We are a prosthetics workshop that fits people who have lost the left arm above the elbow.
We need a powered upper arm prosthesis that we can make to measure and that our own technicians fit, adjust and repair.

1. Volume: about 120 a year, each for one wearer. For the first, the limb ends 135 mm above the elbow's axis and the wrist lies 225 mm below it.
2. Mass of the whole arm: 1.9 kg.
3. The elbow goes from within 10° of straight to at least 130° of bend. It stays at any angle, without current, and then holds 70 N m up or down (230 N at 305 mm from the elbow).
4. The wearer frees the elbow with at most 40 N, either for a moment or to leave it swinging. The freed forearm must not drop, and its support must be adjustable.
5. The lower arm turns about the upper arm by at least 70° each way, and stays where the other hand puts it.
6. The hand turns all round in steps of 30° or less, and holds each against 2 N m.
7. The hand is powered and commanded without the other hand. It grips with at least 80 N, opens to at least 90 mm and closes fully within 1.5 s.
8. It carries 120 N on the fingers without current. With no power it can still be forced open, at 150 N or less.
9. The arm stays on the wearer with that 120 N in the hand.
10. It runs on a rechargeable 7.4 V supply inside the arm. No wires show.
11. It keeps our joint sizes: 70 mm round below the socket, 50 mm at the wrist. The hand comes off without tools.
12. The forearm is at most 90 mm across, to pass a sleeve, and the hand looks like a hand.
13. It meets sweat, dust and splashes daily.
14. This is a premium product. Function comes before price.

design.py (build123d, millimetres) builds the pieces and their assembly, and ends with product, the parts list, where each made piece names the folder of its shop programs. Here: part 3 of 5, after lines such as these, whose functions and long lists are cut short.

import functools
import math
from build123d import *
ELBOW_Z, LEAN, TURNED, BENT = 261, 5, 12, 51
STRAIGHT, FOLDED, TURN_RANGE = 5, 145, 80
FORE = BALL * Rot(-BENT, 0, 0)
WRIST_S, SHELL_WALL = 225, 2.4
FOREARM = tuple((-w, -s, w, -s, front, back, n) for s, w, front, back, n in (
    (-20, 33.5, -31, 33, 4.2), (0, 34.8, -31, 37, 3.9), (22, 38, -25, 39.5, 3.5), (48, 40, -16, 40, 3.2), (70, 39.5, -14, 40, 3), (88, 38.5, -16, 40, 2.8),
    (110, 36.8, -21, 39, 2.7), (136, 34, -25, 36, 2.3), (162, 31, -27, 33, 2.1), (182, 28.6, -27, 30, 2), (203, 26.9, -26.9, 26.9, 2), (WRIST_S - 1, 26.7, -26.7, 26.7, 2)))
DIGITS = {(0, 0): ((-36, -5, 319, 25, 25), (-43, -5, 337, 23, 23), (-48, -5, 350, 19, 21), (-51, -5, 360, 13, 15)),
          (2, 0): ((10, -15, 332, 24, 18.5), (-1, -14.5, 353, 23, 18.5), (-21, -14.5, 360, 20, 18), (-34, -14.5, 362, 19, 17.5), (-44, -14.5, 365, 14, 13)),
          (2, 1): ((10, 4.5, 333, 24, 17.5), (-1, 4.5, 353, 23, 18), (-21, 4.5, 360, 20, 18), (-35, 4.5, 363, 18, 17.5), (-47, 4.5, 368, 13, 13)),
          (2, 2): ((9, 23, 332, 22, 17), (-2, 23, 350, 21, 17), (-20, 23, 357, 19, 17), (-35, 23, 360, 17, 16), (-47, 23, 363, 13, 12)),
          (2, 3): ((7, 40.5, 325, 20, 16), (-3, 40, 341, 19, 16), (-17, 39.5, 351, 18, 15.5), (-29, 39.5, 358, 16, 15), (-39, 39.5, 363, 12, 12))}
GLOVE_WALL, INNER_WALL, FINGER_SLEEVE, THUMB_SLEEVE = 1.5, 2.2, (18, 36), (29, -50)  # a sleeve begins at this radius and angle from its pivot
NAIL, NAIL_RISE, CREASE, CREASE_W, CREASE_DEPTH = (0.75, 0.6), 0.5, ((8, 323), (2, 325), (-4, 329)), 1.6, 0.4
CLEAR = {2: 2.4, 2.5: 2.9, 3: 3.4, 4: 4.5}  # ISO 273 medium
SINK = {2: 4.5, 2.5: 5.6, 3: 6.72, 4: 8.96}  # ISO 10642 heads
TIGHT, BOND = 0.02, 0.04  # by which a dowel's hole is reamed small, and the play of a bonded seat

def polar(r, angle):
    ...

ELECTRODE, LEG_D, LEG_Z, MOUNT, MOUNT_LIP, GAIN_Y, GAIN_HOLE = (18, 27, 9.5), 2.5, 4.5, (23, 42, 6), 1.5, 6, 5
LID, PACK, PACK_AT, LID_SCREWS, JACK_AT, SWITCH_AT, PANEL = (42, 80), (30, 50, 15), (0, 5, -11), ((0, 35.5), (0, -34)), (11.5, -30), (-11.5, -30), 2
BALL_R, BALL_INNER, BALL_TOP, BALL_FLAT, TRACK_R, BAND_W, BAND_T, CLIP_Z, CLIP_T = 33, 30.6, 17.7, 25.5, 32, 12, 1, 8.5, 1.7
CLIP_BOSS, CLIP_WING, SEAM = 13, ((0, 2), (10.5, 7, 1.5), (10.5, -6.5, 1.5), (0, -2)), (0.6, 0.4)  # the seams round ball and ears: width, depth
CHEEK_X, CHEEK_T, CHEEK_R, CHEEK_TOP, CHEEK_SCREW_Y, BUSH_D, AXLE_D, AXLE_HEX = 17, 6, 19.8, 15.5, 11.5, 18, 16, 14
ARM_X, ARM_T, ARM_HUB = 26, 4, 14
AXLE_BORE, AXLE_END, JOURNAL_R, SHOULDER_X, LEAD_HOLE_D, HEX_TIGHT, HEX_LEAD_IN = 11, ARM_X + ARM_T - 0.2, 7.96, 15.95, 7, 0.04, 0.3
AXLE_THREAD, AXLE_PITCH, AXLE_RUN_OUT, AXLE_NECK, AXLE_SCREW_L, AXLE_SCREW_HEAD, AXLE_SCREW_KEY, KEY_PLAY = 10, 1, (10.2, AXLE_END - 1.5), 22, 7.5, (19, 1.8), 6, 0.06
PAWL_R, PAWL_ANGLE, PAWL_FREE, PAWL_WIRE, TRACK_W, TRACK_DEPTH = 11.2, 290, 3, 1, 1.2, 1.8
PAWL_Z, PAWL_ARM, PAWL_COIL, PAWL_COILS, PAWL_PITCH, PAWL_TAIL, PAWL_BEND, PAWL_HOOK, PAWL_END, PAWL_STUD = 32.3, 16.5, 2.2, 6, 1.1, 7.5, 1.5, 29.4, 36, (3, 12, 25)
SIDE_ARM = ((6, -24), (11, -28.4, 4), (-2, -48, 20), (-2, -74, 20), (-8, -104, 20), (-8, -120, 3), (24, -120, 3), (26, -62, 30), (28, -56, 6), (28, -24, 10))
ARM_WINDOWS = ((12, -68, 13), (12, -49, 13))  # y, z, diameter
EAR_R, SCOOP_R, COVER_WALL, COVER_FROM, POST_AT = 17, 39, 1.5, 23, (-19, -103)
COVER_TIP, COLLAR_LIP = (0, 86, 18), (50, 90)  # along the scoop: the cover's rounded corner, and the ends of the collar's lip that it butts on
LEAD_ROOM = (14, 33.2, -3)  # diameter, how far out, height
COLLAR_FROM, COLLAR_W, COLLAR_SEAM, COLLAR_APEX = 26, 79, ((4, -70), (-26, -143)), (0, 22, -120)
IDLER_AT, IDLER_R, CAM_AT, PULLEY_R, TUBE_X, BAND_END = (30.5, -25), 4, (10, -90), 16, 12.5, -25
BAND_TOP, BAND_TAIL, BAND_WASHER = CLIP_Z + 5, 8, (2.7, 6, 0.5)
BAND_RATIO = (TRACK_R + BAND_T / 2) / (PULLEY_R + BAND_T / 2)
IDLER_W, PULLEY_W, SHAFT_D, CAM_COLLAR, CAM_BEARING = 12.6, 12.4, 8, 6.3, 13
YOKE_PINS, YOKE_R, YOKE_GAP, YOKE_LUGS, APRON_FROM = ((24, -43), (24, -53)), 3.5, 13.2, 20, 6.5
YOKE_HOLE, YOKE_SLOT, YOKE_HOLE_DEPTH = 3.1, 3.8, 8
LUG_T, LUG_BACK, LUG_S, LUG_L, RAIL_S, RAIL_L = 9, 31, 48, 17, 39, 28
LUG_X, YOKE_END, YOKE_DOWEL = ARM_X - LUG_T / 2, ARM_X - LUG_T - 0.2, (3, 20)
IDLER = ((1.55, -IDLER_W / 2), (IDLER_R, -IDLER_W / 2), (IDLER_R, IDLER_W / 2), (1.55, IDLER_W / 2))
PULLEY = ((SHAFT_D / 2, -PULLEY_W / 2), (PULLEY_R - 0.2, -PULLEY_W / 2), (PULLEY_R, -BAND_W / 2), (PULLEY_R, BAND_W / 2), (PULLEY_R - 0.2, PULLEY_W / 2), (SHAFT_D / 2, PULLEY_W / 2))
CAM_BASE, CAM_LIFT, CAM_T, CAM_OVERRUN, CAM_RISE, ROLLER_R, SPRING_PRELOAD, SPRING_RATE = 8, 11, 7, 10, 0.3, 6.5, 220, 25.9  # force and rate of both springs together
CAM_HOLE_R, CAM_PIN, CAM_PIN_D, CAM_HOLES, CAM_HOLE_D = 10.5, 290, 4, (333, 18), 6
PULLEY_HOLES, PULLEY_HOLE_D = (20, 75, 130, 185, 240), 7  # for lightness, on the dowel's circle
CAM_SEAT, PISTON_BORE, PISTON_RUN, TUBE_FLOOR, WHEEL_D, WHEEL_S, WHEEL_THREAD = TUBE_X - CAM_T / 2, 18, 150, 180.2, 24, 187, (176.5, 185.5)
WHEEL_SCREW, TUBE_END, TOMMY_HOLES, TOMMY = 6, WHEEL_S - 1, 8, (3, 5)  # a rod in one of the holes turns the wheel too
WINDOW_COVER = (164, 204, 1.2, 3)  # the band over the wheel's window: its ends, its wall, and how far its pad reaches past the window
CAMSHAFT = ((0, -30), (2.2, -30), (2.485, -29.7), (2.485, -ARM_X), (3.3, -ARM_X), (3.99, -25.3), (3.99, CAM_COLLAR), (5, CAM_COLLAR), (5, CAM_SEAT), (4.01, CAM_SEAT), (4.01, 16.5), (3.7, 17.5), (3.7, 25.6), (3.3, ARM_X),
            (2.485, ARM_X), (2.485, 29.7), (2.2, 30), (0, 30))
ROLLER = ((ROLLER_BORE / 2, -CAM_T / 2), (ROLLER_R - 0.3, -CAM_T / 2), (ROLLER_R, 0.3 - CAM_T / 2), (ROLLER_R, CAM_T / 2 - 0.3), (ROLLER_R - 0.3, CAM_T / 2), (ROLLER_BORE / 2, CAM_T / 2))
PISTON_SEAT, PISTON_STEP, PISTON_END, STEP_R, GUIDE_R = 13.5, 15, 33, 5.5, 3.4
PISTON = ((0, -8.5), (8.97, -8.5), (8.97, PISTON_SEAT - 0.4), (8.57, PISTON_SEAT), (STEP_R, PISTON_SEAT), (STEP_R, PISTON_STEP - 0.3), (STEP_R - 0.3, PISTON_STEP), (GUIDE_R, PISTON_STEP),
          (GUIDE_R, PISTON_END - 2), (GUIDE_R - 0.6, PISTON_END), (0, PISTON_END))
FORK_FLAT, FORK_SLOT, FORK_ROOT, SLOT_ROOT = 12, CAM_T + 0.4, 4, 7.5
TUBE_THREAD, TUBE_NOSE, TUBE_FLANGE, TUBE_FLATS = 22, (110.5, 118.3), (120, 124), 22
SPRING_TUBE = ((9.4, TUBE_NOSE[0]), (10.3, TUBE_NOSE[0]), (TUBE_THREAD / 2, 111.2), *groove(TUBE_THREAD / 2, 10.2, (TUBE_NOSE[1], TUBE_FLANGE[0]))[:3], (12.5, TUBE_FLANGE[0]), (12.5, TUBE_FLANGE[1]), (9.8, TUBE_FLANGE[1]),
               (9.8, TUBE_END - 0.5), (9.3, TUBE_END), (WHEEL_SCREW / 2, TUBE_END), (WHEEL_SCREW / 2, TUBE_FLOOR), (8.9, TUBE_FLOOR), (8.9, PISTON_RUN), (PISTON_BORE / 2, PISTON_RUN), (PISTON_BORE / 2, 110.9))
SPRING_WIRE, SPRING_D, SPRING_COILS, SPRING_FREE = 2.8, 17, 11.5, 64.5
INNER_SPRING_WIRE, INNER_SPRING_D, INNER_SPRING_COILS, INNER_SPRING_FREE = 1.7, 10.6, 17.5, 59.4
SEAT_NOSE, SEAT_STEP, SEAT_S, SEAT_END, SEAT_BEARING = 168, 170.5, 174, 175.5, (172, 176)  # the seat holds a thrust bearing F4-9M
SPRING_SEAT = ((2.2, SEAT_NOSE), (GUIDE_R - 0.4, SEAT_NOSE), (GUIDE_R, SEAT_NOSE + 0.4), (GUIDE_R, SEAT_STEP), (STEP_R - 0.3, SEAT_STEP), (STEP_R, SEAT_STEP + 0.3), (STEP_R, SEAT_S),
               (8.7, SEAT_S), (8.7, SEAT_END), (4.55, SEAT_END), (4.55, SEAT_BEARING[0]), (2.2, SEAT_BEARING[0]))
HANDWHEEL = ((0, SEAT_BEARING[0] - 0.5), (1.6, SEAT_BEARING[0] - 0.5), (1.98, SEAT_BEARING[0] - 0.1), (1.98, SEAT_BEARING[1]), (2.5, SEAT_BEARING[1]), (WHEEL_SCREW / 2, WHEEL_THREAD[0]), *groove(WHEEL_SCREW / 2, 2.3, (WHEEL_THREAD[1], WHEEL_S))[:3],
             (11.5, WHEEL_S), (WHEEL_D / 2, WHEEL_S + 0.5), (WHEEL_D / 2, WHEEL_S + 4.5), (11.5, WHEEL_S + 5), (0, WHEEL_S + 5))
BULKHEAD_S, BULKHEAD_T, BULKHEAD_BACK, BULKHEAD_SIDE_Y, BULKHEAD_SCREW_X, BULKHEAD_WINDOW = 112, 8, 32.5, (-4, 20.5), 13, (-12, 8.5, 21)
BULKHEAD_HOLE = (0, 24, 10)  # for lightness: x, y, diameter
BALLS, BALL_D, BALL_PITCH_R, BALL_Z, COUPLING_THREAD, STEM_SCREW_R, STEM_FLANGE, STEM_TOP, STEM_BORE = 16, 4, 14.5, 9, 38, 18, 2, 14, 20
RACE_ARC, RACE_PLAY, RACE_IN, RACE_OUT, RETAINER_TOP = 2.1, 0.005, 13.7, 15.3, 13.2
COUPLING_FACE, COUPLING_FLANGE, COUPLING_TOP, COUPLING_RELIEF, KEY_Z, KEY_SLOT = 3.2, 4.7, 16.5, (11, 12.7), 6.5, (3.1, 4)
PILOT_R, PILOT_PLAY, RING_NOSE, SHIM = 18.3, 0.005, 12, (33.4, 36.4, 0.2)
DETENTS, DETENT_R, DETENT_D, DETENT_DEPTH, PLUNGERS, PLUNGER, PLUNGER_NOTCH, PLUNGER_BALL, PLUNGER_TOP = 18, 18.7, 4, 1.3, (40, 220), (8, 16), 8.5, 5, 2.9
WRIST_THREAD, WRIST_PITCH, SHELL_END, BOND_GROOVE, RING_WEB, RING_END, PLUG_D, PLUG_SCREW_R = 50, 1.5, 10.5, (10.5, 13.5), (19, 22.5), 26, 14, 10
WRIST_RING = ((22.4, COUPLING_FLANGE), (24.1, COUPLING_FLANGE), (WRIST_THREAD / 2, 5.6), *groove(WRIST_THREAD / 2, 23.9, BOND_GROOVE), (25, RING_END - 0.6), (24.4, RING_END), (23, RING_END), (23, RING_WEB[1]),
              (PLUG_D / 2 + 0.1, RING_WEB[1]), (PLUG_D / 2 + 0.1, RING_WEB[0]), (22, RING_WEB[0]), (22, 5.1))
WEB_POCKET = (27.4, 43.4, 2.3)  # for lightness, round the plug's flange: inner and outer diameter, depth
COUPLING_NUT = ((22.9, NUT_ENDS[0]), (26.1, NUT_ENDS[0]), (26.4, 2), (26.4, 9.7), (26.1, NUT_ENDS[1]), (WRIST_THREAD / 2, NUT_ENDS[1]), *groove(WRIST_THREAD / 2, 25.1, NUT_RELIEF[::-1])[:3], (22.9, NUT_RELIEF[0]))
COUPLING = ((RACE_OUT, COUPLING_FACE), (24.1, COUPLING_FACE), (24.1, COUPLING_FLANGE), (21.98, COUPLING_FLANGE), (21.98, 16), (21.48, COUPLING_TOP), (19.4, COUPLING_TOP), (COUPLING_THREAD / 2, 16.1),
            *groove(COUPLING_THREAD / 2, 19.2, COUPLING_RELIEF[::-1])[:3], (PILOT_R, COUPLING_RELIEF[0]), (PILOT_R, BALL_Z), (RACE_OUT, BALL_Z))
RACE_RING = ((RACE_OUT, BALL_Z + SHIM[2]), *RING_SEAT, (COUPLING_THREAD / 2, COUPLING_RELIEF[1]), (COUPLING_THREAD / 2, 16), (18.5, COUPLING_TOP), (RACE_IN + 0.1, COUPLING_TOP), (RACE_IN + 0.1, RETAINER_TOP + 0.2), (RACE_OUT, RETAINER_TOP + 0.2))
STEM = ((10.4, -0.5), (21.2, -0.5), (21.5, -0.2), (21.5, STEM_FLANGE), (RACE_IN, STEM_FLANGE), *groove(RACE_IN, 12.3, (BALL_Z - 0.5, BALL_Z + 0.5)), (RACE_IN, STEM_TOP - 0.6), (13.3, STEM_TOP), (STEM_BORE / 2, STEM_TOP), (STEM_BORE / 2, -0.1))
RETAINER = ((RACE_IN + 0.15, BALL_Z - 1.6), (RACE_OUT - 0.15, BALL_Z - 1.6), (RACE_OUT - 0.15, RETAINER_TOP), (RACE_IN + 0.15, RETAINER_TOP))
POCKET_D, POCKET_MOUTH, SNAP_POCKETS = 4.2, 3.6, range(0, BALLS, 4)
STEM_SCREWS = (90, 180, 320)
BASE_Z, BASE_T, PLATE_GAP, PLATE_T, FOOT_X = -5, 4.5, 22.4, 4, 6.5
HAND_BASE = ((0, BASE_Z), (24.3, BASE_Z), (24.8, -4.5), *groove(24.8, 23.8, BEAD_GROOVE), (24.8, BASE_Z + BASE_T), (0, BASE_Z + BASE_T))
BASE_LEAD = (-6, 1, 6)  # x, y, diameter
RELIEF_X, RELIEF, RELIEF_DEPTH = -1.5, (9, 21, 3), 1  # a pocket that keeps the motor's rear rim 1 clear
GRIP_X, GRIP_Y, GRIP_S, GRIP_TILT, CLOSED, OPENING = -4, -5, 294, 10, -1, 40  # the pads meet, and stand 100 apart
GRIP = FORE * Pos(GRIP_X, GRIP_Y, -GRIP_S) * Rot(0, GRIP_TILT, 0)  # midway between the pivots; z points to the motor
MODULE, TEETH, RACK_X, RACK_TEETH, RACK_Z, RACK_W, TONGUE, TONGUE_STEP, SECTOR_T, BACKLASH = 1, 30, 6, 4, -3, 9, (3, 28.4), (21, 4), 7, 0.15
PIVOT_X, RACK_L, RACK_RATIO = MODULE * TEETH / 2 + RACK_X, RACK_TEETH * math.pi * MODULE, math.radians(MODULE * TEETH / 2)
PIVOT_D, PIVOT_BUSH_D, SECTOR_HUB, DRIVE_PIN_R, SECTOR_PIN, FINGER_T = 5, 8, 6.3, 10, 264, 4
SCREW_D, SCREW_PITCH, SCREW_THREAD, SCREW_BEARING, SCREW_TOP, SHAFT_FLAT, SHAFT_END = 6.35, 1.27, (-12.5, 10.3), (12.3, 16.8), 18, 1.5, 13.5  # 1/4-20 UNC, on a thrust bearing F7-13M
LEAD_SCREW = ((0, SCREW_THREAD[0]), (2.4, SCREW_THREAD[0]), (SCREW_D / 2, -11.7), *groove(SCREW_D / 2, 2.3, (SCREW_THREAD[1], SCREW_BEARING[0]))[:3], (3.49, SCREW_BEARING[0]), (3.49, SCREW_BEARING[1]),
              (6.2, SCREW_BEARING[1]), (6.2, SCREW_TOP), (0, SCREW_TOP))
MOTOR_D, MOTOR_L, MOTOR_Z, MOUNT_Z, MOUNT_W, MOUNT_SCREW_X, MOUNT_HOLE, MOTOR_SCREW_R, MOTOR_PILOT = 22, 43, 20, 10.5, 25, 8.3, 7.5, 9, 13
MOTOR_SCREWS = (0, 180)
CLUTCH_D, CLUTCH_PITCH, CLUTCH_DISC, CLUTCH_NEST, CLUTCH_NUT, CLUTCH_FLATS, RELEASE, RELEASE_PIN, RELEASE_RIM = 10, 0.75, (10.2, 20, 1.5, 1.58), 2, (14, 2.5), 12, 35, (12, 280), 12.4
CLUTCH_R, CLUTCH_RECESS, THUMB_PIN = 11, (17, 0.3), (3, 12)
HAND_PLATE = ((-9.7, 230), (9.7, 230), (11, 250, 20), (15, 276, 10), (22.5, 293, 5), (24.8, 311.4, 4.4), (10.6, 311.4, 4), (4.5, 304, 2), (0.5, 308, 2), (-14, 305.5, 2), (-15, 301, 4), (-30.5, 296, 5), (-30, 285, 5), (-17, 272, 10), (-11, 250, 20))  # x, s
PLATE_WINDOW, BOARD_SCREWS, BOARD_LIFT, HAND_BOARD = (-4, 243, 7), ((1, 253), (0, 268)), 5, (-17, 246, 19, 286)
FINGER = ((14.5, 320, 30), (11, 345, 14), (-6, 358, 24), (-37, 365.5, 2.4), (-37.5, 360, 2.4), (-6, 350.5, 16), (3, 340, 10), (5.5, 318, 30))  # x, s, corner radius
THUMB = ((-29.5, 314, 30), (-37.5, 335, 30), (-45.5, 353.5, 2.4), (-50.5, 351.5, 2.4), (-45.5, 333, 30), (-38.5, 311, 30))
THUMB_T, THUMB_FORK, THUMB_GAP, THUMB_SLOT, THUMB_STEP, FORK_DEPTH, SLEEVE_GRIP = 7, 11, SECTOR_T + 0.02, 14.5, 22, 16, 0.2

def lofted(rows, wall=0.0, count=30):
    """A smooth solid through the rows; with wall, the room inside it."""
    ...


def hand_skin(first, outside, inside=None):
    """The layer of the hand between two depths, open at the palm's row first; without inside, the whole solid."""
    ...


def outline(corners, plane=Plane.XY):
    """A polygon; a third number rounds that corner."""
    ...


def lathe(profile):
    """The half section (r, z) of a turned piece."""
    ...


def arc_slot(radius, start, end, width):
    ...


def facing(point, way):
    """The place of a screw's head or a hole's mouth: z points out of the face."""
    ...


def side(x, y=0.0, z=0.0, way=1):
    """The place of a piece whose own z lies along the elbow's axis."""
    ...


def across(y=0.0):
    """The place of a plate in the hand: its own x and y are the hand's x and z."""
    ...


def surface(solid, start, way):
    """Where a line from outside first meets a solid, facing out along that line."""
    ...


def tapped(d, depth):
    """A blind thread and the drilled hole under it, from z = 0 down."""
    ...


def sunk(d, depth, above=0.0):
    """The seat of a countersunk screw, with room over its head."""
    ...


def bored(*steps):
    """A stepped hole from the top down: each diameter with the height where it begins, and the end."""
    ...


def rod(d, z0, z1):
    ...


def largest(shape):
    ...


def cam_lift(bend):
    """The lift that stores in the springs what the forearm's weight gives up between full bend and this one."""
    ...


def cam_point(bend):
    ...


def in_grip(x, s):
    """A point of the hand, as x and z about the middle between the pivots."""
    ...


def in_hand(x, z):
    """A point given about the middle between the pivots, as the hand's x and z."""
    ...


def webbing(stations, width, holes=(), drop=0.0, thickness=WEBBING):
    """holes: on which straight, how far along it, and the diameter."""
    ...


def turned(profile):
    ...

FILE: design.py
def make_pawl():
    """Hook, arm, six coils that turn freely round the grooved stud's ridges, and a tail that stands in the frame head. In the heart's notch the hook holds the lever against both wrap springs."""
    low = PAWL_Z - PAWL_COILS * PAWL_PITCH
    with BuildPart() as pawl:
        for corners in (((0, PAWL_HOOK), (0, PAWL_Z), (-PAWL_ARM, PAWL_Z)), ((-PAWL_ARM - PAWL_TAIL, PAWL_END), (-PAWL_ARM - PAWL_TAIL, low), (-PAWL_ARM, low))):
            with BuildLine(Plane.YZ):
                FilletPolyline(*corners, radius=PAWL_BEND)
            with BuildSketch(Plane((0, *corners[0]))):
                Circle(PAWL_WIRE / 2)
            sweep()
        with BuildSketch(Plane((0, -PAWL_ARM, PAWL_Z), z_dir=(0, -1, 0))) as wire:
            Circle(PAWL_WIRE / 2)
        sweep(wire.sketch, Edge.make_helix(PAWL_PITCH, PAWL_Z - low, PAWL_COIL).mirror(Plane.XY).moved(Pos(PAWL_COIL, -PAWL_ARM, PAWL_Z) * Rot(0, 0, 180)), is_frenet=True)
    return pawl.part


# ---------------------------------------------------------------- forearm and balancer
CAM_TURN = -(BENT - STRAIGHT) * BAND_RATIO
ROLLER_S = -CAM_AT[1] + CAM_BASE + ROLLER_R + cam_lift(BENT)
SCOOP = Rot(FOLDED, 0, 0)  # the upper arm, as the forearm meets it at full bend
BAND_R, WOUND_R, WOUND_TO = TRACK_R + BAND_T / 2, PULLEY_R + BAND_T / 2, BAND_END + CAM_TURN
BAND_STATIONS = ((IDLER_AT, -IDLER_R - BAND_T / 2), (CAM_AT, -WOUND_R), (Vector(CAM_AT) + Vector(polar(WOUND_R, WOUND_TO)) + Vector(polar(BAND_TAIL, WOUND_TO - 90)), 0))
BAND = ((-BAND_R, BAND_TOP, 0), (0, 0, BAND_R), *((*tuple(Vector(point).rotate(Axis.Z, -BENT))[:2], r) for point, r in BAND_STATIONS))
BAND_HOLES = ((0, BAND_TOP - CLIP_Z, CLEAR[3]), (3, 0, CLEAR[2.5]))


def make_band():
    return webbing(BAND, BAND_W, BAND_HOLES, 0, BAND_T)


ARM_SCREWS = [(y, -BULKHEAD_S - BULKHEAD_T / 2) for y in BULKHEAD_SIDE_Y]


def hex_mouth(outer):
    """Where the axle enters a side arm."""
    return facing((0, 0, ARM_T - outer), (0, 0, 1 - outer))


def side_arm(outer):
    """outer: the height of the face that takes the screws' heads."""
    with BuildPart() as arm:
        with BuildSketch() as plan:
            Polygon((0, 0), polar(ARM_HUB, 236), *[c[:2] for c in SIDE_ARM[1:]], polar(ARM_HUB, 32), align=None)
            Circle(ARM_HUB)
            for y, z, radius in SIDE_ARM[1:]:
                fillet(plan.vertices().sort_by_distance((y, z, 0))[0], radius)
            RegularPolygon(AXLE_HEX / 2, 6, major_radius=False, mode=Mode.SUBTRACT)
            for y, z, d in (*ARM_WINDOWS, *((*spot, 3 - TIGHT) for spot in YOKE_PINS), (*CAM_AT, CAM_BEARING + BOND)):
                with Locations((y, z)):
                    Circle(d / 2, mode=Mode.SUBTRACT)
        extrude(amount=ARM_T)
        add([sunk(3, 5).moved(facing((*spot, outer), (0, 0, outer - 1))) for spot in ARM_SCREWS], mode=Mode.SUBTRACT)
        with Locations(hex_mouth(outer)):
            CounterSinkHole(AXLE_HEX / 2 - 1, AXLE_HEX / 2 + HEX_LEAD_IN, ARM_T, 90)
    return arm.part


def make_outer_side_arm():
    return side_arm(ARM_T)


def make_inner_side_arm():
    return side_arm(0)


BULKHEAD_THREADS = [*((facing((way * ARM_X, y, BULKHEAD_T / 2), (way, 0, 0)), 3, 4.8) for way in (-1, 1) for y in BULKHEAD_SIDE_Y),
                    *((facing((way * BULKHEAD_SCREW_X, BULKHEAD_BACK, BULKHEAD_T / 2), (0, 1, 0)), 4, 7.4) for way in (-1, 1))]


def make_bulkhead():
    with BuildPart() as bulkhead:
        with BuildSketch():
            add(outline(((-ARM_X, -8, 2), (ARM_X, -8, 2), (ARM_X, 25, 2), (16, BULKHEAD_BACK, 1), (-16, BULKHEAD_BACK, 1), (-ARM_X, 25, 2))))
            for x, y, d in ((TUBE_X, CAM_AT[0], TUBE_THREAD), BULKHEAD_WINDOW, BULKHEAD_HOLE):
                with Locations((x, y)):
                    Circle(d / 2, mode=Mode.SUBTRACT)
        extrude(amount=BULKHEAD_T)
        add([tapped(d, depth).moved(place) for place, d, depth in BULKHEAD_THREADS], mode=Mode.SUBTRACT)
    return bulkhead.part


LUG_THREAD = (facing((LUG_BACK, -LUG_S, LUG_T / 2), (1, 0, 0)), 4, 12)


def make_shell_lug():
    """It is pressed onto a side arm's two dowels."""
    with BuildPart() as lug:
        with BuildSketch():
            with Locations((LUG_BACK, -LUG_S)):
                RectangleRounded(LUG_BACK - YOKE_PINS[0][0] + YOKE_R, LUG_L, 2, align=(Align.MAX, Align.CENTER))
            with Locations(*YOKE_PINS):
                Circle((YOKE_DOWEL[0] - TIGHT) / 2, mode=Mode.SUBTRACT)
        extrude(amount=LUG_T)
        add(tapped(*LUG_THREAD[1:]).moved(LUG_THREAD[0]), mode=Mode.SUBTRACT)
    return lug.part


def scoop_lining(start, end, width):
    """A wall behind the scoop."""
    with BuildPart() as wall:
        with BuildSketch(Plane.XY.offset(start)):
            Circle(SCOOP_R + COVER_WALL)
            Circle(SCOOP_R, mode=Mode.SUBTRACT)
            Rectangle(width, 60, align=(Align.CENTER, Align.MAX), mode=Mode.INTERSECT)
        extrude(amount=end - start)
    return wall.part


def make_idler_yoke():
    """Its apron carries the balancer's cover on up to the ball."""
    with BuildPart() as yoke:
        add(scoop_lining(APRON_FROM, COVER_FROM - 0.5, 2 * ARM_X - 1).moved(side(0).inverse() * SCOOP))
        Cylinder(BALL_R + 1, 2 * ARM_X, mode=Mode.SUBTRACT)
        with Locations(IDLER_AT):
            Cylinder(IDLER_R + 0.8, YOKE_GAP, mode=Mode.SUBTRACT)
        with BuildSketch():
            SlotCenterPoint((Vector(YOKE_PINS[0]) + Vector(YOKE_PINS[1])) / 2, YOKE_PINS[0], 2 * YOKE_R)
        extrude(amount=YOKE_END, both=True)
        with BuildSketch(Plane.XY.offset(YOKE_GAP / 2)) as lug:
            Polygon(IDLER_AT, *YOKE_PINS, align=None)
            offset(amount=YOKE_R)
            with Locations(IDLER_AT):
                Circle(1.55, mode=Mode.SUBTRACT)
        mirror(extrude(lug.sketch, (YOKE_LUGS - YOKE_GAP) / 2, dir=(0, 0, 1)), Plane.XY)
        with BuildSketch(Plane.XY.offset(-YOKE_END), Plane.XY.offset(YOKE_END - YOKE_HOLE_DEPTH)) as holes:
            with Locations(YOKE_PINS[0]):
                Circle(YOKE_HOLE / 2)
            with Locations(YOKE_PINS[1]):
                SlotOverall(YOKE_SLOT, YOKE_HOLE, rotation=90)
        extrude(holes.sketch, YOKE_HOLE_DEPTH, dir=(0, 0, 1), mode=Mode.SUBTRACT)
    return yoke.part


def make_idler():
    return turned(IDLER)


BAND_SCREW = facing((*polar(PULLEY_R, BAND_END), 0), (*polar(1, BAND_END), 0))
CAM_DOWEL = Pos(*polar(CAM_HOLE_R, CAM_PIN))


def make_band_pulley():
    with BuildPart() as pulley:
        revolve(lathe(PULLEY), Axis.Z)
        add([tapped(2.5, 8).moved(BAND_SCREW), rod(CAM_PIN_D - TIGHT, -PULLEY_W, PULLEY_W).moved(CAM_DOWEL)], mode=Mode.SUBTRACT)
        with Locations(*[polar(CAM_HOLE_R, angle) for angle in PULLEY_HOLES]):
            Hole(PULLEY_HOLE_D / 2)
    return pulley.part


def cam_outline():
    points = [cam_point(bend) for bend in range(STRAIGHT - CAM_OVERRUN, FOLDED + CAM_OVERRUN + 1, 5)]
    with BuildSketch() as sketch:
        with BuildLine():
            for k in range(0, len(points) - 2, 2):
                ThreePointArc(*points[k:k + 3])
            Line(points[-1], points[0])
        make_face()
    return sketch.sketch


def make_cam():
    with BuildPart() as cam:
        extrude(cam_outline(), CAM_T, dir=(0, 0, 1))
        Hole(SHAFT_D / 2)
        with Locations(CAM_DOWEL):
            Hole((CAM_PIN_D - TIGHT) / 2)
        with Locations(*[polar(CAM_HOLE_R, angle) for angle in CAM_HOLES]):
            Hole(CAM_HOLE_D / 2)
    return cam.part


def make_camshaft():
    return turned(CAMSHAFT)


def make_roller():
    return turned(ROLLER)


def make_piston():
    with BuildPart() as piston:
        revolve(lathe(PISTON), Axis.Z)
        with Locations((FORK_FLAT / 2 + 5, 0, FORK_ROOT), (-FORK_FLAT / 2 - 5, 0, FORK_ROOT)):
            Box(10, 20, 20, align=(Align.CENTER, Align.CENTER, Align.MAX), mode=Mode.SUBTRACT)
        with Locations((0, 0, SLOT_ROOT)):
            Box(FORK_SLOT, 20, 20, align=(Align.CENTER, Align.CENTER, Align.MAX), mode=Mode.SUBTRACT)
        with Locations(facing((0, 0, 0), (1, 0, 0))):
            Hole((4 - TIGHT) / 2)
    return piston.part


def with_flats(profile, width, ends):
    """A turned piece with two flats for a spanner."""
    with BuildPart() as piece:
        revolve(lathe(profile), Axis.Z)
        with Locations(*[(0, way * (width / 2 + 5), sum(ends) / 2) for way in (-1, 1)]):
            Box(40, 10, ends[1] - ends[0], mode=Mode.SUBTRACT)
    return piece.part


def make_spring_tube():
    return with_flats(SPRING_TUBE, TUBE_FLATS, TUBE_FLANGE)


def make_balance_spring():
    with BuildPart() as spring:
        add(rod(SPRING_D, 0, SEAT_S - ROLLER_S - PISTON_SEAT))
        Hole(SPRING_D / 2 - SPRING_WIRE)
    return spring.part


def make_inner_balance_spring():
    with BuildPart() as spring:
        add(rod(INNER_SPRING_D, 0, SEAT_STEP - ROLLER_S - PISTON_STEP))
        Hole(INNER_SPRING_D / 2 - INNER_SPRING_WIRE)
    return spring.part


def make_spring_seat():
    return turned(SPRING_SEAT)


TOMMY_SEATS = [facing((*polar(WHEEL_D / 2, 360 * k / TOMMY_HOLES), WHEEL_S + 2.5), (*polar(1, 360 * k / TOMMY_HOLES), 0)) for k in range(TOMMY_HOLES)]


def make_handwheel():
    with BuildPart() as wheel:
        revolve(lathe(HANDWHEEL), Axis.Z)
        add([turned(((0, 1), (TOMMY[0] / 2, 1), (TOMMY[0] / 2, -TOMMY[1]), (0, -TOMMY[1] - 0.3 * TOMMY[0]))).moved(seat) for seat in TOMMY_SEATS], mode=Mode.SUBTRACT)
    return wheel.part


@functools.cache
def forearm_seats():
    """Seats of the screws in the forearm's back: two for the bulkhead, two for the lugs, one for the collar."""
    spots = [(way * x, -s) for x, s in ((BULKHEAD_SCREW_X, BULKHEAD_S + BULKHEAD_T / 2), (LUG_X, LUG_S)) for way in (-1, 1)] + [POST_AT]
    return [surface(lofted(FOREARM), (x, 90, z), (0, -1, 0)) * Pos(0, 0, -1.3) for x, z in spots]


def scoop(radius):
    """The room that the socket takes, from full bend on."""
    with BuildPart() as room:
        with BuildSketch(Plane.XY.offset(EAR_R)):
            with Locations((0, 40)):
                SlotCenterToCenter(80, 2 * radius, rotation=90)
        extrude(amount=130)
    return room.part.moved(SCOOP)


@functools.cache
def forearm_skin():
    """Shell and collar in one: the wall, with the ears and the scoop cut."""
    corner = lambda ahead, up: tuple((SCOOP * Pos(0, -ahead, up)).position)[1:]
    with BuildPart() as skin:
        add(lofted(FOREARM))
        add(lofted(FOREARM, SHELL_WALL) - rod(70, -WRIST_S - 1, -WRIST_S + RING_END + 1.5), mode=Mode.SUBTRACT)
        with BuildSketch(Plane.YZ):
            Polygon(corner(0, EAR_R), corner(13, EAR_R), corner(13, 140), (-90, -140), (-90, 40), (60, 40), (60, -3), (22, -7), polar(EAR_R, -20), (0, 0), align=None)
            Circle(EAR_R, mode=Mode.SUBTRACT)
        extrude(amount=50, both=True, mode=Mode.SUBTRACT)
        add(scoop(SCOOP_R), mode=Mode.SUBTRACT)
    return largest(skin.part)


@functools.cache
def collar_zone():
    """A cone from inside the forearm through the seam, so that the seam cuts the wall about square."""
    (y0, z0), (y1, z1) = COLLAR_SEAM
    with BuildSketch(Plane((0, y0, z0), x_dir=(1, 0, 0), z_dir=(0, z1 - z0, y0 - y1))) as seam:
        Ellipse(COLLAR_W / 2, math.dist(*COLLAR_SEAM))
        Rectangle(COLLAR_W, 100, align=(Align.CENTER, Align.MIN))
    with BuildPart() as zone:
        loft([seam.sketch.face().scale(by, about=COLLAR_APEX) for by in (0.1, 2.5)], ruled=True)
        add(Solid.make_box(120, 60, 160, Plane((-60, y0 - 60, -160 - COLLAR_FROM))), mode=Mode.INTERSECT)
    return zone.part


POST_END = 3.7  # how far the collar's post ends under the screw's head


def wheel_window(grow=0.0):
    """The handwheel's window, drawn out through the wall."""
    with BuildPart() as room:
        with BuildSketch(Plane((TUBE_X, CAM_AT[0], -184), x_dir=(0, 0, 1), z_dir=(TUBE_X, CAM_AT[0], 0))):
            RectangleRounded(28 + 2 * grow, 21 + 2 * grow, 5 + grow)
        extrude(amount=25)
    return room.part


def make_forearm_shell():
    with BuildPart() as fittings:
        # rails behind and beside the side arms, and pads for the lugs, the bulkhead and the collar's post
        with Locations(*[(way * (ARM_X + 5.2), 38.1, -RAIL_S) for way in (-1, 1)]):
            Box(10, 20, RAIL_L)
        with Locations(*[(way * (ARM_X + ARM_T + 5.2), 26, -RAIL_S) for way in (-1, 1)]):
            Box(10, 8, RAIL_L)
        with Locations(*[(way * (LUG_X + 1.5), LUG_BACK + 10, -LUG_S) for way in (-1, 1)]):
            Box(10, 20, 14)
        with Locations((0, BULKHEAD_BACK + 10, -BULKHEAD_S - BULKHEAD_T / 2)):
            Box(40, 20, 14)
        add(rod(9, -POST_END, 2).moved(forearm_seats()[-1]))
        add(lofted(FOREARM, SHELL_WALL / 2), mode=Mode.INTERSECT)
    with BuildPart() as shell:
        add(forearm_skin())
        add(collar_zone(), mode=Mode.SUBTRACT)
        add(fittings.part)
        add(tube(2 * EAR_R - SEAM[0], 2 * EAR_R + SEAM[0], -50, 50).moved(side(0)) - lofted(FOREARM, SEAM[1]), mode=Mode.SUBTRACT)
        with BuildSketch(Plane.XY.offset(EAR_R)):  # the side arms' way in
            with Locations((0, 10)):
                Rectangle(2 * (ARM_X + ARM_T) + 0.4, 36.2)
        extrude(amount=-EAR_R - 30, mode=Mode.SUBTRACT)
        with BuildSketch(Plane.YZ):  # the axle screws' way in, and room for the leads over the inner one
            SlotCenterPoint((0, EAR_R / 2), (0, 0), AXLE_SCREW_HEAD[0] + 1)
        extrude(amount=ARM_X + ARM_T + AXLE_SCREW_HEAD[1] + 0.2, both=True, mode=Mode.SUBTRACT)
        add(rod(LEAD_ROOM[0], 0, LEAD_ROOM[1]).moved(side(0, 0, LEAD_ROOM[2], -1)), mode=Mode.SUBTRACT)
        add(bored((46, RING_END + 3), (WRIST_THREAD + 0.2, RING_END), (70, SHELL_END), -1).moved(WRIST), mode=Mode.SUBTRACT)
        # the handwheel's way and window
        add(rod(25.4, -197, -150).moved(Pos(TUBE_X, CAM_AT[0])), mode=Mode.SUBTRACT)
        add(wheel_window(), mode=Mode.SUBTRACT)
        add([sunk(d, 12, 5).moved(seat) for d, seat in zip((4, 4, 4, 4, 3), forearm_seats())], mode=Mode.SUBTRACT)
    return largest(shell.part)


def make_window_cover():
    """A stretched band. Its pad is hollow, as the handwheel can stand out of the shell."""
    start, end, wall, margin = WINDOW_COVER
    with BuildPart() as cover:
        add(lofted(FOREARM, -wall))
        add(rod(100, -end, -start), mode=Mode.INTERSECT)
        add(largest(lofted(FOREARM, -2 * wall) & wheel_window(margin)))
        add(lofted(FOREARM), mode=Mode.SUBTRACT)
        add(largest(lofted(FOREARM, -wall) & wheel_window()), mode=Mode.SUBTRACT)
    return cover.part


def cover_room():
    """The cover's outline, drawn square through the scoop's wall."""
    with BuildPart() as room:
        extrude(outline(((-COVER_TIP[1], 0), (COVER_TIP[1], 0), COVER_TIP), Plane.XZ), 2 * SCOOP_R, dir=(0, -1, 0))
    return room.part


def make_collar():
    """Where the scoop runs out flat through its front, a lip as thick as the cover ends the wall."""
    with BuildPart() as lip:
        add(scoop_lining(*COLLAR_LIP, COLLAR_W).moved(SCOOP))
        add(cover_room().moved(SCOOP), mode=Mode.SUBTRACT)
        add(lofted(FOREARM, SHELL_WALL / 2), mode=Mode.INTERSECT)
    with BuildPart() as post:
        add(rod(9, -30, 45).moved(facing((POST_AT[0], 0, POST_AT[1]), (0, 1, 0))))
        add(lofted(FOREARM, SHELL_WALL / 2), mode=Mode.INTERSECT)
    with BuildPart() as collar:
        add(forearm_skin())
        add(collar_zone(), mode=Mode.INTERSECT)
        add([post.part, lip.part])
        add([rod(4, -POST_END - 11, 0).moved(forearm_seats()[-1]), rod(12, -POST_END, 5).moved(forearm_seats()[-1])], mode=Mode.SUBTRACT)
    return largest(collar.part)


def make_balancer_cover():
    with BuildPart() as cover:
        add(scoop_lining(COVER_FROM, 100, COLLAR_W))
        add(lofted(FOREARM, SHELL_WALL).moved(SCOOP.inverse()), mode=Mode.INTERSECT)
        add(cover_room(), mode=Mode.INTERSECT)
        with Locations(*[SCOOP.inverse() * Pos(way * (ARM_X + ARM_T / 2), SIDE_ARM[2][0] - 1, -50) for way in (-1, 1)]):  # slots for the side arms
            Box(ARM_T + 1, 40, 60, align=(Align.CENTER, Align.MIN, Align.CENTER), mode=Mode.SUBTRACT)
    return cover.part


# ---------------------------------------------------------------- wrist
WRIST = Pos(0, 0, -WRIST_S)
PLUG_SEATS = [facing((way * PLUG_SCREW_R, 0, RING_WEB[0] - 2), (0, 0, -1)) for way in (-1, 1)]
WRIST_KEY, KEY_PIN = facing((0, 18, KEY_Z), (0, 1, 0)), (3, 6)
SPANNER_HOLES, SPANNER_HOLE = [(-16, 0), (16, 0)], (2.5, 2.5)
PLUNGER_PLACES, DETENT_PLACES = [Pos(*polar(DETENT_R, angle)) for angle in PLUNGERS], [polar(DETENT_R, 360 * k / DETENTS) for k in range(DETENTS)]
RACE_CENTRES = [Vector(BALL_PITCH_R, BALL_Z) - Vector(polar(RACE_ARC - BALL_D / 2 - RACE_PLAY, angle)) for angle in (45, 135, 225, 315)]


def raced(profile):
    """A ring with its share of the balls' track: four arcs, each a little flatter than a ball."""
    with BuildSketch(Plane.XZ) as track:
        for k, centre in enumerate(RACE_CENTRES):
            with Locations(centre):
                Circle(RACE_ARC, mode=Mode.INTERSECT if k else Mode.ADD)
    with BuildPart() as ring:
        revolve(lathe(profile), Axis.Z)
        revolve(track.sketch, Axis.Z, mode=Mode.SUBTRACT)
    return ring.part


def make_wrist_ring():
    with BuildPart() as ring:
        revolve(lathe(WRIST_RING), Axis.Z)
        add(tube(*WEB_POCKET[:2], RING_WEB[0], RING_WEB[0] + WEB_POCKET[2]), mode=Mode.SUBTRACT)
        with Locations(*PLUG_SEATS):
            Hole(2.5 / 2)
        with Locations((0, WRIST_THREAD / 2, COUPLING_FLANGE)):
            Box(KEY_SLOT[0], 10, 2 * KEY_SLOT[1], mode=Mode.SUBTRACT)
    return ring.part


def make_coupling():
    with BuildPart() as coupling:
        add(raced(COUPLING))
        add([rod(DETENT_D, 0, DETENT_DEPTH).moved(Pos(*at, COUPLING_FACE)) for at in DETENT_PLACES], mode=Mode.SUBTRACT)
        add(rod(KEY_PIN[0], 0, 10).moved(WRIST_KEY), mode=Mode.SUBTRACT)
    return coupling.part


def make_coupling_nut():
    return turned(COUPLING_NUT)


def make_race_ring():
    with BuildPart() as ring:
        add(raced(RACE_RING))
        add([rod(SPANNER_HOLE[0], -SPANNER_HOLE[1], 0).moved(Pos(*at, COUPLING_TOP)) for at in SPANNER_HOLES], mode=Mode.SUBTRACT)
    return ring.part


def make_race_shim():
    with BuildPart() as shim:
        with BuildSketch():
            Circle(SHIM[1] / 2)
            Circle(SHIM[0] / 2, mode=Mode.SUBTRACT)
        extrude(amount=SHIM[2])
    return shim.part

def make_ball_retainer():
    mouths = [POCKET_MOUTH if k in SNAP_POCKETS else POCKET_D for k in range(BALLS)]
    with BuildPart() as retainer:
        revolve(lathe(RETAINER), Axis.Z)
        add([rod(POCKET_D, 12, 17).moved(facing((0, 0, BALL_Z), (*polar(1, 360 * k / BALLS), 0))) for k in range(BALLS)], mode=Mode.SUBTRACT)
        add([Solid.make_box(5, mouth, 3, Plane((12, -mouth / 2, BALL_Z - 3))).rotate(Axis.Z, 360 * k / BALLS) for k, mouth in enumerate(mouths)], mode=Mode.SUBTRACT)
    return retainer.part


STEM_SEATS = [Pos(*polar(STEM_SCREW_R, angle), STEM_FLANGE) for angle in STEM_SCREWS]
FOOT_SEATS = [facing((a * FOOT_X, GRIP_Y + b * (PLATE_GAP + PLATE_T) / 2, BASE_Z + BASE_T), (0, 0, 1)) for a in (-1, 1) for b in (-1, 1)]


def make_wrist_stem():
    with BuildPart() as stem:
        add(raced(STEM))
        add([sunk(3, 4).moved(seat) for seat in STEM_SEATS], mode=Mode.SUBTRACT)
        add([rod(PLUNGER_NOTCH, -1, STEM_FLANGE).moved(place) for place in PLUNGER_PLACES], mode=Mode.SUBTRACT)
    return stem.part


# ---------------------------------------------------------------- hand
def make_hand_base():
    with BuildPart() as base:
        revolve(lathe(HAND_BASE), Axis.Z)
        add([rod(3, -9, 0).moved(seat) for seat in STEM_SEATS], mode=Mode.SUBTRACT)
        add([sunk(2.5, 6).moved(seat) for seat in FOOT_SEATS], mode=Mode.SUBTRACT)
        with BuildSketch(Plane.XY.offset(BASE_Z)):
            with Locations((RELIEF_X, GRIP_Y)):
                RectangleRounded(*RELIEF)
        extrude(amount=RELIEF_DEPTH, mode=Mode.SUBTRACT)
        with Locations(BASE_LEAD[:2]):
            Hole(BASE_LEAD[2] / 2)
        with Locations(*PLUNGER_PLACES):
            Hole(PLUNGER[0] / 2)
    return base.part


PLATE_PINS = [in_hand(way * PIVOT_X, 0) for way in (1, -1)]
STOP_SLOT = Vector(PLATE_PINS[0]) + Vector(polar(DRIVE_PIN_R, 270))
PLATE_SCREWS = [in_hand(way * MOUNT_SCREW_X, (MOUNT_Z + MOTOR_Z) / 2) for way in (-1, 1)]
GUIDE_SLOT = [in_hand(0, z) for z in (RACK_Z + TONGUE_STEP[1] - OPENING * RACK_RATIO - 0.2, RACK_Z + RACK_L - CLOSED * RACK_RATIO + 0.2)]
PLATE_THREADS = [(facing((way * FOOT_X, BASE_Z - WRIST_S, PLATE_T / 2), (0, 1, 0)), 2.5, 6.5) for way in (-1, 1)]
THUMB_SIDE_WINDOWS, BOARD_SIDE_WINDOWS, BOARD_POSTS = [(0, -245, 10), (-1, -263, 16)], [(PLATE_WINDOW[0], -PLATE_WINDOW[1], PLATE_WINDOW[2])], [(x, -s) for x, s in BOARD_SCREWS]


def hand_plate(outer, holes):
    with BuildPart() as plate:
        with BuildSketch():
            add(outline([(x, -s, *r) for x, s, *r in HAND_PLATE]))
            for x, z, d in (*((*at, PIVOT_D - TIGHT) for at in PLATE_PINS), *holes):
                with Locations((x, z)):
                    Circle(d / 2, mode=Mode.SUBTRACT)
            SlotCenterPoint((Vector(GUIDE_SLOT[0]) + Vector(GUIDE_SLOT[1])) / 2, GUIDE_SLOT[0], TONGUE[0] + 0.1, mode=Mode.SUBTRACT)  # for the rack nut's tongue
            # the finger pin's slot, whose far end stops the opening
            with Locations(PLATE_PINS[0]):
                add(arc_slot(DRIVE_PIN_R, SECTOR_PIN - GRIP_TILT + CLOSED - 3, SECTOR_PIN - GRIP_TILT + OPENING - 1.15, 3.4), mode=Mode.SUBTRACT)
        extrude(amount=PLATE_T)
        add([sunk(2.5, 5).moved(facing((*at, outer), (0, 0, outer - 1))) for at in PLATE_SCREWS], mode=Mode.SUBTRACT)
        add([tapped(d, depth).moved(place) for place, d, depth in PLATE_THREADS], mode=Mode.SUBTRACT)
    return plate.part


def make_thumb_side_plate():
    return hand_plate(PLATE_T, THUMB_SIDE_WINDOWS)


def make_board_side_plate():
    return hand_plate(0, [*BOARD_SIDE_WINDOWS, *((*spot, 3) for spot in BOARD_POSTS)])


MOUNT_T = MOTOR_Z - MOUNT_Z
MOUNT_THREADS = [(facing((a * MOUNT_SCREW_X, b * PLATE_GAP / 2, MOUNT_T / 2), (0, b, 0)), 2.5, 4.7) for a in (-1, 1) for b in (-1, 1)]
MOTOR_SEATS = [facing((*polar(MOTOR_SCREW_R, angle), 0), (0, 0, -1)) for angle in MOTOR_SCREWS]


def make_motor_mount():
    """The screw's thrust bearing lies on the floor of the motor's seat."""
    with BuildPart() as mount:
        Box(MOUNT_W, PLATE_GAP, MOUNT_T, align=(Align.CENTER, Align.CENTER, Align.MIN))
        add(bored((MOTOR_PILOT + 0.04, MOUNT_T), (MOUNT_HOLE, SCREW_BEARING[0] - MOUNT_Z), 0), mode=Mode.SUBTRACT)
        add([tapped(d, depth).moved(place) for place, d, depth in MOUNT_THREADS], mode=Mode.SUBTRACT)
        add([sunk(2, MOUNT_T).moved(seat) for seat in MOTOR_SEATS], mode=Mode.SUBTRACT)
    return mount.part


PIVOT_BUSH = ((2.525, -11.1), (3.7, -11.1), (4.02, -10.5), (4.02, 10.5), (3.7, 11.1), (2.525, 11.1))
CLUTCH_STACK = THUMB_FORK / 2 + (CLUTCH_NEST - 1) * CLUTCH_DISC[2] + CLUTCH_DISC[3]
CLUTCH_HEAD, CLUTCH_THREAD = (-11.1, -CLUTCH_STACK), (THUMB_FORK / 2, 11.1)
CLUTCH_BUSH = ((2.525, CLUTCH_HEAD[0]), (7, CLUTCH_HEAD[0]), (7, CLUTCH_HEAD[1]), (4.98, CLUTCH_HEAD[1]), (4.98, CLUTCH_THREAD[0]), (CLUTCH_D / 2, CLUTCH_THREAD[0]), (CLUTCH_D / 2, 10.6), (4.5, CLUTCH_THREAD[1]), (2.525, CLUTCH_THREAD[1]))


def make_pivot_bush():
    return turned(PIVOT_BUSH)


def make_clutch_bush():
    return with_flats(CLUTCH_BUSH, CLUTCH_FLATS, CLUTCH_HEAD)


def shaft_section(play=0.0):
    """The motor's shaft of 4 with its flat."""
    with BuildSketch() as sketch:
        Circle(2 + play)
        split(bisect_by=Plane.XZ.offset(-SHAFT_FLAT - play), keep=Keep.TOP)
        fillet(sketch.vertices().filter_by(lambda v: v.Y > 1), 0.85)
    return sketch.sketch


def make_lead_screw():
    with BuildPart() as screw:
        revolve(lathe(LEAD_SCREW), Axis.Z)
        extrude(shaft_section(0.02).moved(Pos(0, 0, SCREW_TOP)), SCREW_TOP - SHAFT_END + 0.3, dir=(0, 0, -1), mode=Mode.SUBTRACT)
    return screw.part


def rack_blank():
    with BuildSketch() as sketch:
        Rectangle(2 * (RACK_X + MODULE), RACK_W)
        Rectangle(*TONGUE)
        fillet(sketch.vertices().filter_by(lambda v: abs(v.X) < TONGUE[0] and abs(v.Y) < RACK_W), 2.2)
    return sketch.sketch


def make_rack_nut():
    pitch, root, tip = math.pi * MODULE, RACK_X - 1.25 * MODULE, RACK_X + 1.2 * MODULE
    half = lambda x: pitch / 4 + (x - RACK_X) * math.tan(math.radians(20))
    with BuildPart() as nut:
        extrude(rack_blank().moved(Pos(0, 0, RACK_Z)), RACK_L, dir=(0, 0, 1))
        Hole(SCREW_D / 2)
        with Locations(*[(0, way * (TONGUE_STEP[0] + 10) / 2, RACK_Z) for way in (-1, 1)]):  # the tongues are shorter than the racks
            Box(10, 10, 2 * TONGUE_STEP[1], mode=Mode.SUBTRACT)
        with BuildSketch(Plane.XZ):
            with Locations(*[(0, RACK_Z + k * pitch) for k in range(RACK_TEETH + 1)]):
                Polygon((root, -half(root)), (tip, -half(tip)), (tip, half(tip)), (root, half(root)), align=None)
            mirror(about=Plane.YZ)
        extrude(amount=RACK_W, both=True, mode=Mode.SUBTRACT)
    return nut.part


LAST_GAP, SECTOR_GAPS = 180 + (math.pi * MODULE / 2 - RACK_Z) / RACK_RATIO, RACK_TEETH + 2


def sector_blank(hub, tail, tail_end):
    """The outline before hobbing: the toothed arc, and a tail that stays under the roots."""
    tip, start = MODULE * (TEETH / 2 + 1), LAST_GAP - (SECTOR_GAPS - 1) * 360 / TEETH + 4
    with BuildSketch() as sketch:
        with BuildLine():
            Polyline(polar(tail, tail_end), polar(hub, tail_end + math.degrees(math.acos(hub / tail))))
            ThreePointArc(polar(hub, tail_end + math.degrees(math.acos(hub / tail))), polar(hub, 50), polar(hub, start - math.degrees(math.acos(hub / tip))))
            Polyline(polar(hub, start - math.degrees(math.acos(hub / tip))), polar(tip, start))
            RadiusArc(polar(tip, LAST_GAP), polar(tip, start), tip)
            Polyline(polar(tip, LAST_GAP), polar(tail, LAST_GAP + 12))
            RadiusArc(polar(tail, tail_end), polar(tail, LAST_GAP + 12), tail)
        make_face()
    return sketch.sketch


FINGER_BLANK, THUMB_BLANK = (SECTOR_HUB, 13.4, 290), (CLUTCH_R, RELEASE_RIM, RELEASE_PIN[1] + RELEASE + 22)


def tooth_gap():
    pitch = MODULE * TEETH / 2
    base, involute = pitch * math.cos(math.radians(20)), lambda a: math.tan(a) - a
    half = lambda r: math.degrees((math.pi * MODULE / 2 + BACKLASH) / 2 / pitch - involute(math.radians(20)) + involute(math.acos(min(base / r, 1))))
    radii = [base + (pitch + 1.2 * MODULE - base) * (k / 5) ** 1.5 for k in range(6)]
    with BuildSketch() as sketch:
        with BuildLine():
            flanks = [Spline(*[polar(r, way * half(r)) for r in radii]) for way in (-1, 1)]
            Polyline(flanks[0] @ 0, polar(pitch - 1.25 * MODULE, -half(base)), polar(pitch - 1.25 * MODULE, half(base)), flanks[1] @ 0)
            Line(flanks[0] @ 1, flanks[1] @ 1)
        make_face()
    return sketch.face()


def sector(blank, bore):
    with BuildPart() as wheel:
        extrude(sector_blank(*blank), SECTOR_T / 2, both=True)
        for k in range(SECTOR_GAPS):
            extrude(tooth_gap().rotate(Axis.Z, LAST_GAP - k * 360 / TEETH), SECTOR_T, both=True, mode=Mode.SUBTRACT)
        Hole(bore / 2)
    return wheel.part


def make_finger_sector():
    with BuildPart() as wheel:
        add(sector(FINGER_BLANK, PIVOT_BUSH_D))
        with Locations(polar(DRIVE_PIN_R, SECTOR_PIN)):
            Hole((3 - TIGHT) / 2)
    return wheel.part


def release_notch():
    """The thumb's pin lies at one end, and meets the other when the clutch has slipped."""
    return arc_slot(RELEASE_PIN[0], RELEASE_PIN[1] + 0.5, RELEASE_PIN[1] + RELEASE - 0.5, 3.2)


def make_thumb_sector():
    with BuildPart() as wheel:
        add(sector(THUMB_BLANK, CLUTCH_D))
        extrude(release_notch(), SECTOR_T, both=True, mode=Mode.SUBTRACT)
        with Locations(*[facing((0, 0, way * SECTOR_T / 2), (0, 0, way)) for way in (-1, 1)]):
            Hole(CLUTCH_RECESS[0] / 2, CLUTCH_RECESS[1])
    return wheel.part


SECTOR_PLACES = [Rot(0, 0, angle) * Pos(PIVOT_X, 0, 0) * across() for angle in (0, 180)]
DRIVE_PINS = [place * Pos(*polar(*spot)) for place, spot in zip(SECTOR_PLACES, ((DRIVE_PIN_R, SECTOR_PIN), RELEASE_PIN))]
BONE_PINS = [(pin.position.X - pivot.position.X, pin.position.Z) for pin, pivot in zip(DRIVE_PINS, SECTOR_PLACES)]
BONE_HUBS = ((SECTOR_HUB, PIVOT_BUSH_D), (CLUTCH_R, CLUTCH_D))  # radius, bore


def bone(corners, digit, plane=Plane.XY):
    """The outline of a finger (digit 0) or the thumb (1) about its pivot, with the holes for bush and pin."""
    corners, (hub, bore) = [(in_grip(x, s)[0] - SECTOR_PLACES[digit].position.X, in_grip(x, s)[1], r) for x, s, r in corners], BONE_HUBS[digit]
    with BuildSketch(plane) as sketch:
        add(outline([(SECTOR_HUB, 0), *corners, (-SECTOR_HUB, 0)]))
        Circle(hub)
        fillet(sketch.vertices().filter_by(lambda v: abs(math.hypot(v.X, v.Y) - hub) < 0.01 and v.Y < -1), 6 if digit else 10)
        Circle(bore / 2, mode=Mode.SUBTRACT)
        with Locations(BONE_PINS[digit]):
            Circle((3 - TIGHT) / 2, mode=Mode.SUBTRACT)
    return sketch.sketch


FINGER_OUT = PLATE_GAP / 2 - 0.1


def finger(way, grip=0.0):
    """grip: by how much a sleeve's socket is thinner than the finger."""
    with BuildPart() as piece:
        extrude(bone(FINGER, 0, Plane.XY.offset(way * FINGER_OUT)), FINGER_OUT - SECTOR_T / 2, dir=(0, 0, -way))
        with Locations((0, -FORK_DEPTH, 0)):
            Box(200, 100, 2 * (FINGER_OUT - FINGER_T + grip), align=(Align.CENTER, Align.MAX, Align.CENTER), mode=Mode.SUBTRACT)
    return piece.part


def make_index_finger():
    return finger(1)


def make_middle_finger():
    return finger(-1)


def make_thumb(grip=0.0):
    with BuildPart() as thumb:
        extrude(bone(THUMB, 1), THUMB_FORK / 2, both=True)
        with Locations((0, -THUMB_SLOT, 0)):
            Box(60, 40, THUMB_GAP, align=(Align.CENTER, Align.MIN, Align.CENTER), mode=Mode.SUBTRACT)
        with Locations(*[(0, -THUMB_STEP, way * ((THUMB_T - grip) / 2 + 5)) for way in (-1, 1)]):
            Box(200, 100, 10, align=(Align.CENTER, Align.MAX, Align.CENTER), mode=Mode.SUBTRACT)
    return thumb.part


def make_hand_board():
    x0, s0, x1, s1 = HAND_BOARD
    with BuildPart() as board:
        with BuildSketch():
            with Locations(((x0 + x1) / 2, (s0 + s1) / 2)):
                RectangleRounded(x1 - x0, s1 - s0, 3)
            with Locations(*BOARD_SCREWS):
                Circle(1.6, mode=Mode.SUBTRACT)
        extrude(amount=1.6)
    return board.part


def make_glove():
    with BuildPart() as nails:
        for (field, _), (*_, (x0, y, s0, _, wide), (x1, _, s1, _, _)) in DIGITS.items():
            ahead = Vector(x1 - x0, 0, s0 - s1)
            with BuildSketch(Plane(Vector(x0, y, -s0) + ahead / 3, x_dir=ahead, z_dir=ahead.cross(Vector(0, 1 if field else -1, 0)))):
                Ellipse(NAIL[0] * wide / 2, NAIL[1] * wide / 2)
            extrude(amount=wide)
        add(hand_skin(1, -NAIL_RISE, GLOVE_WALL / 2), mode=Mode.INTERSECT)
    with BuildPart() as crease:
        with BuildSketch(Plane.XZ.offset(-DIGITS[2, 0][0][1])):
            SlotArc(Edge.make_three_point_arc(*[(x, -s) for x, s in CREASE]), CREASE_W)
        extrude(amount=25)
        add(hand_skin(1, CREASE_DEPTH), mode=Mode.SUBTRACT)
    with BuildPart() as glove:
        add([hand_skin(1, 0, GLOVE_WALL), nails.part])
        add(crease.part, mode=Mode.SUBTRACT)
    return glove.part


def fan(digit, inner, angles, y0, y1, reach=()):
    """A wedge about a pivot, beyond the radius inner, between two angles from straight down the hand."""
    x, z = PLATE_PINS[digit]
    with BuildPart() as wedge:
        with BuildSketch(Plane.XZ.offset(-y1)):
            with Locations((x, z)):
                Polygon((0, 0), polar(34, 270 + angles[0]), *reach, polar(130, 270 + angles[1]), align=None)
                Circle(inner, mode=Mode.SUBTRACT)
        extrude(amount=y1 - y0)
    return wedge.part


def finger_zone(inner, back):
    return fan(0, inner, (-42, back), -60, 70, ((-45, -42), (-90, -42), (-90, -110), (0, -130)))


def thumb_zone(inner, out):
    return fan(1, inner, (out, 5), GRIP_Y - 18, GRIP_Y + 18, (polar(100, 270 + out),))


def palm_openings():
    """The room in which the sleeves and the fingers' sector swing."""
    back = FINGER_SLEEVE[1] + OPENING + 2
    fingers = finger_zone(FINGER_SLEEVE[0] - 2.5, back) + fan(0, SECTOR_HUB, (-20, back), GRIP_Y - PLATE_GAP / 2, GRIP_Y + PLATE_GAP / 2, (polar(60, 270),))
    return [fingers.moved(Pos(-0.4, 0, 0.4)), thumb_zone(11, THUMB_SLEEVE[1] - OPENING), rod(2 * CLUTCH_R + 1.5, -10, 10).moved(across(GRIP_Y) * Pos(*PLATE_PINS[1]))]


def thumb_of(hand):
    return (hand & thumb_zone(*THUMB_SLEEVE)).solids().sort_by_distance((-50, GRIP_Y, -330))[0]


def hand_prism(corners, to=90):
    """An outline in x and s, drawn from the thumb's side up to y = to."""
    return Solid.extrude(outline([(x, -s) for x, s in corners], Plane.XZ.offset(90)).face(), (0, 90 + to, 0))


def inner_skin():
    return hand_skin(3, GLOVE_WALL, GLOVE_WALL + INNER_WALL)


def tip_plugs(box):
    """Solid ends for the tips of a sleeve, which the bones are pushed into."""
    return (hand_skin(3, GLOVE_WALL + INNER_WALL / 2) & box).solids()


def make_inner_hand():
    with BuildPart() as palm:
        add(inner_skin())
        add(palm_openings(), mode=Mode.SUBTRACT)
        revolve(lathe([(r, z - WRIST_S) for r, z in ((23.8, -3.7), (25.5, -3.7), (25.5, -1.8), (23.8, -1.8))]), Axis.Z)  # the bead that sits in the base's groove
    return largest(palm.part)


def in_glove(piece, place):
    return piece.moved(FORE.inverse() * GRIP * place)


def make_finger_sleeve():
    with BuildPart() as sleeve:
        add(largest(inner_skin() & finger_zone(*FINGER_SLEEVE)))
        add([plug for plug in tip_plugs(Solid.make_box(40, 44, 40, Plane((-64, GRIP_Y - 25, -380)))) if abs(abs(plug.center().Y - GRIP_Y) - 9.5) < 2])
        add([in_glove(finger(way, SLEEVE_GRIP), SECTOR_PLACES[0]) for way in (-1, 1)], mode=Mode.SUBTRACT)
    return largest(sleeve.part)


def make_thumb_sleeve():
    with BuildPart() as sleeve:
        add(thumb_of(inner_skin()))
        add(ShapeList(tip_plugs(Solid.make_box(50, 40, 30, Plane((-70, GRIP_Y - 20, -370))))).sort_by(Axis.X)[0])
        add(in_glove(make_thumb(SLEEVE_GRIP), Pos(-PIVOT_X, 0, 0) * across()), mode=Mode.SUBTRACT)
    return largest(sleeve.part)


# ---------------------------------------------------------------- bought parts
def screw(d, length, head):
    """head: "sunk" (ISO 10642), "button" (ISO 7380) or "set" (ISO 4026)."""
    r, tip = d / 2, ((0, -length), (0.4 * d, -length), (d / 2, 0.1 * d - length))
    top = {"sunk": ((r, r - SINK[d] / 2), (SINK[d] / 2, 0), (0, 0)), "set": ((r, 0), (0, 0)),
           "button": ((r, 0), (0.95 * d, 0), (0.95 * d, 0.08 * d), (0.86 * d, 0.22 * d), (0.66 * d, 0.42 * d), (0.39 * d, 0.55 * d), (0, 0.55 * d))}[head]
    with BuildPart() as piece:
        revolve(lathe((*tip, *top)), Axis.Z)
        with BuildSketch(Plane.XY.offset(top[-1][1])):
            RegularPolygon(d * (0.25 if head == "set" else 0.31), 6, major_radius=False)
        extrude(amount=-0.4 * d, mode=Mode.SUBTRACT)
    return piece.part


def dowel(d, length):
    return turned(((0, 0), (0.4 * d, 0), (d / 2, 0.1 * d), (d / 2, length - 0.1 * d), (0.4 * d, length), (0, length)))


def tube(bore, d, z0, z1):
    return turned(((bore / 2, z0), (d / 2, z0), (d / 2, z1), (bore / 2, z1)))


def o_ring(bore, cord):
    with BuildPart() as ring:
        Torus((bore + cord) / 2, cord / 2)
    return ring.part


def hexagon(flats, height, bore=0.0):
    with BuildPart() as piece:
        with BuildSketch():
            RegularPolygon(flats / 2, 6, major_radius=False)
        extrude(amount=height)
        if bore:
            Hole(bore / 2)
    return piece.part


def spacer(height):
    """An M3 spacer with a stud of 3 under z = 0."""
    with BuildPart() as piece:
        add([hexagon(5, height), rod(3, -3, 0)])
        add(rod(3, height - min(6, height - 0.5), height), mode=Mode.SUBTRACT)
    return piece.part


def slit(piece, width):
    with BuildPart() as cut:
        add(piece)
        Box(40, width, 60, align=(Align.MIN, Align.CENTER, Align.CENTER), mode=Mode.SUBTRACT)
    return cut.part


def electrode():
    with BuildPart() as piece:
        with BuildSketch(Plane.XY.offset(-0.3)):
            RectangleRounded(*ELECTRODE[:2], 4)
        extrude(amount=ELECTRODE[2] - 0.7)
        add(rod(LEG_D, -19.5, 19.5).moved(facing((0, 0, LEG_Z), (0, 1, 0))))
        with BuildSketch(Plane.XY.offset(-0.3)):  # three skin contacts
            SlotOverall(14, 3.5)
            with GridLocations(0, 19, 1, 2):
                SlotOverall(8, 4)
        extrude(amount=-0.7)
        with Locations((0, -6, 8.5)):  # lead socket
            Box(6, 6, 4, mode=Mode.SUBTRACT)
        add(rod(4, 7.5, 9).moved(Pos(0, 6)), mode=Mode.SUBTRACT)  # gain adjuster
    return piece.part


def battery():
    with BuildPart() as pack:
        Box(*PACK, align=(Align.CENTER, Align.CENTER, Align.MIN))
        fillet(pack.edges().filter_by(Axis.Y), 2)
    return pack.part
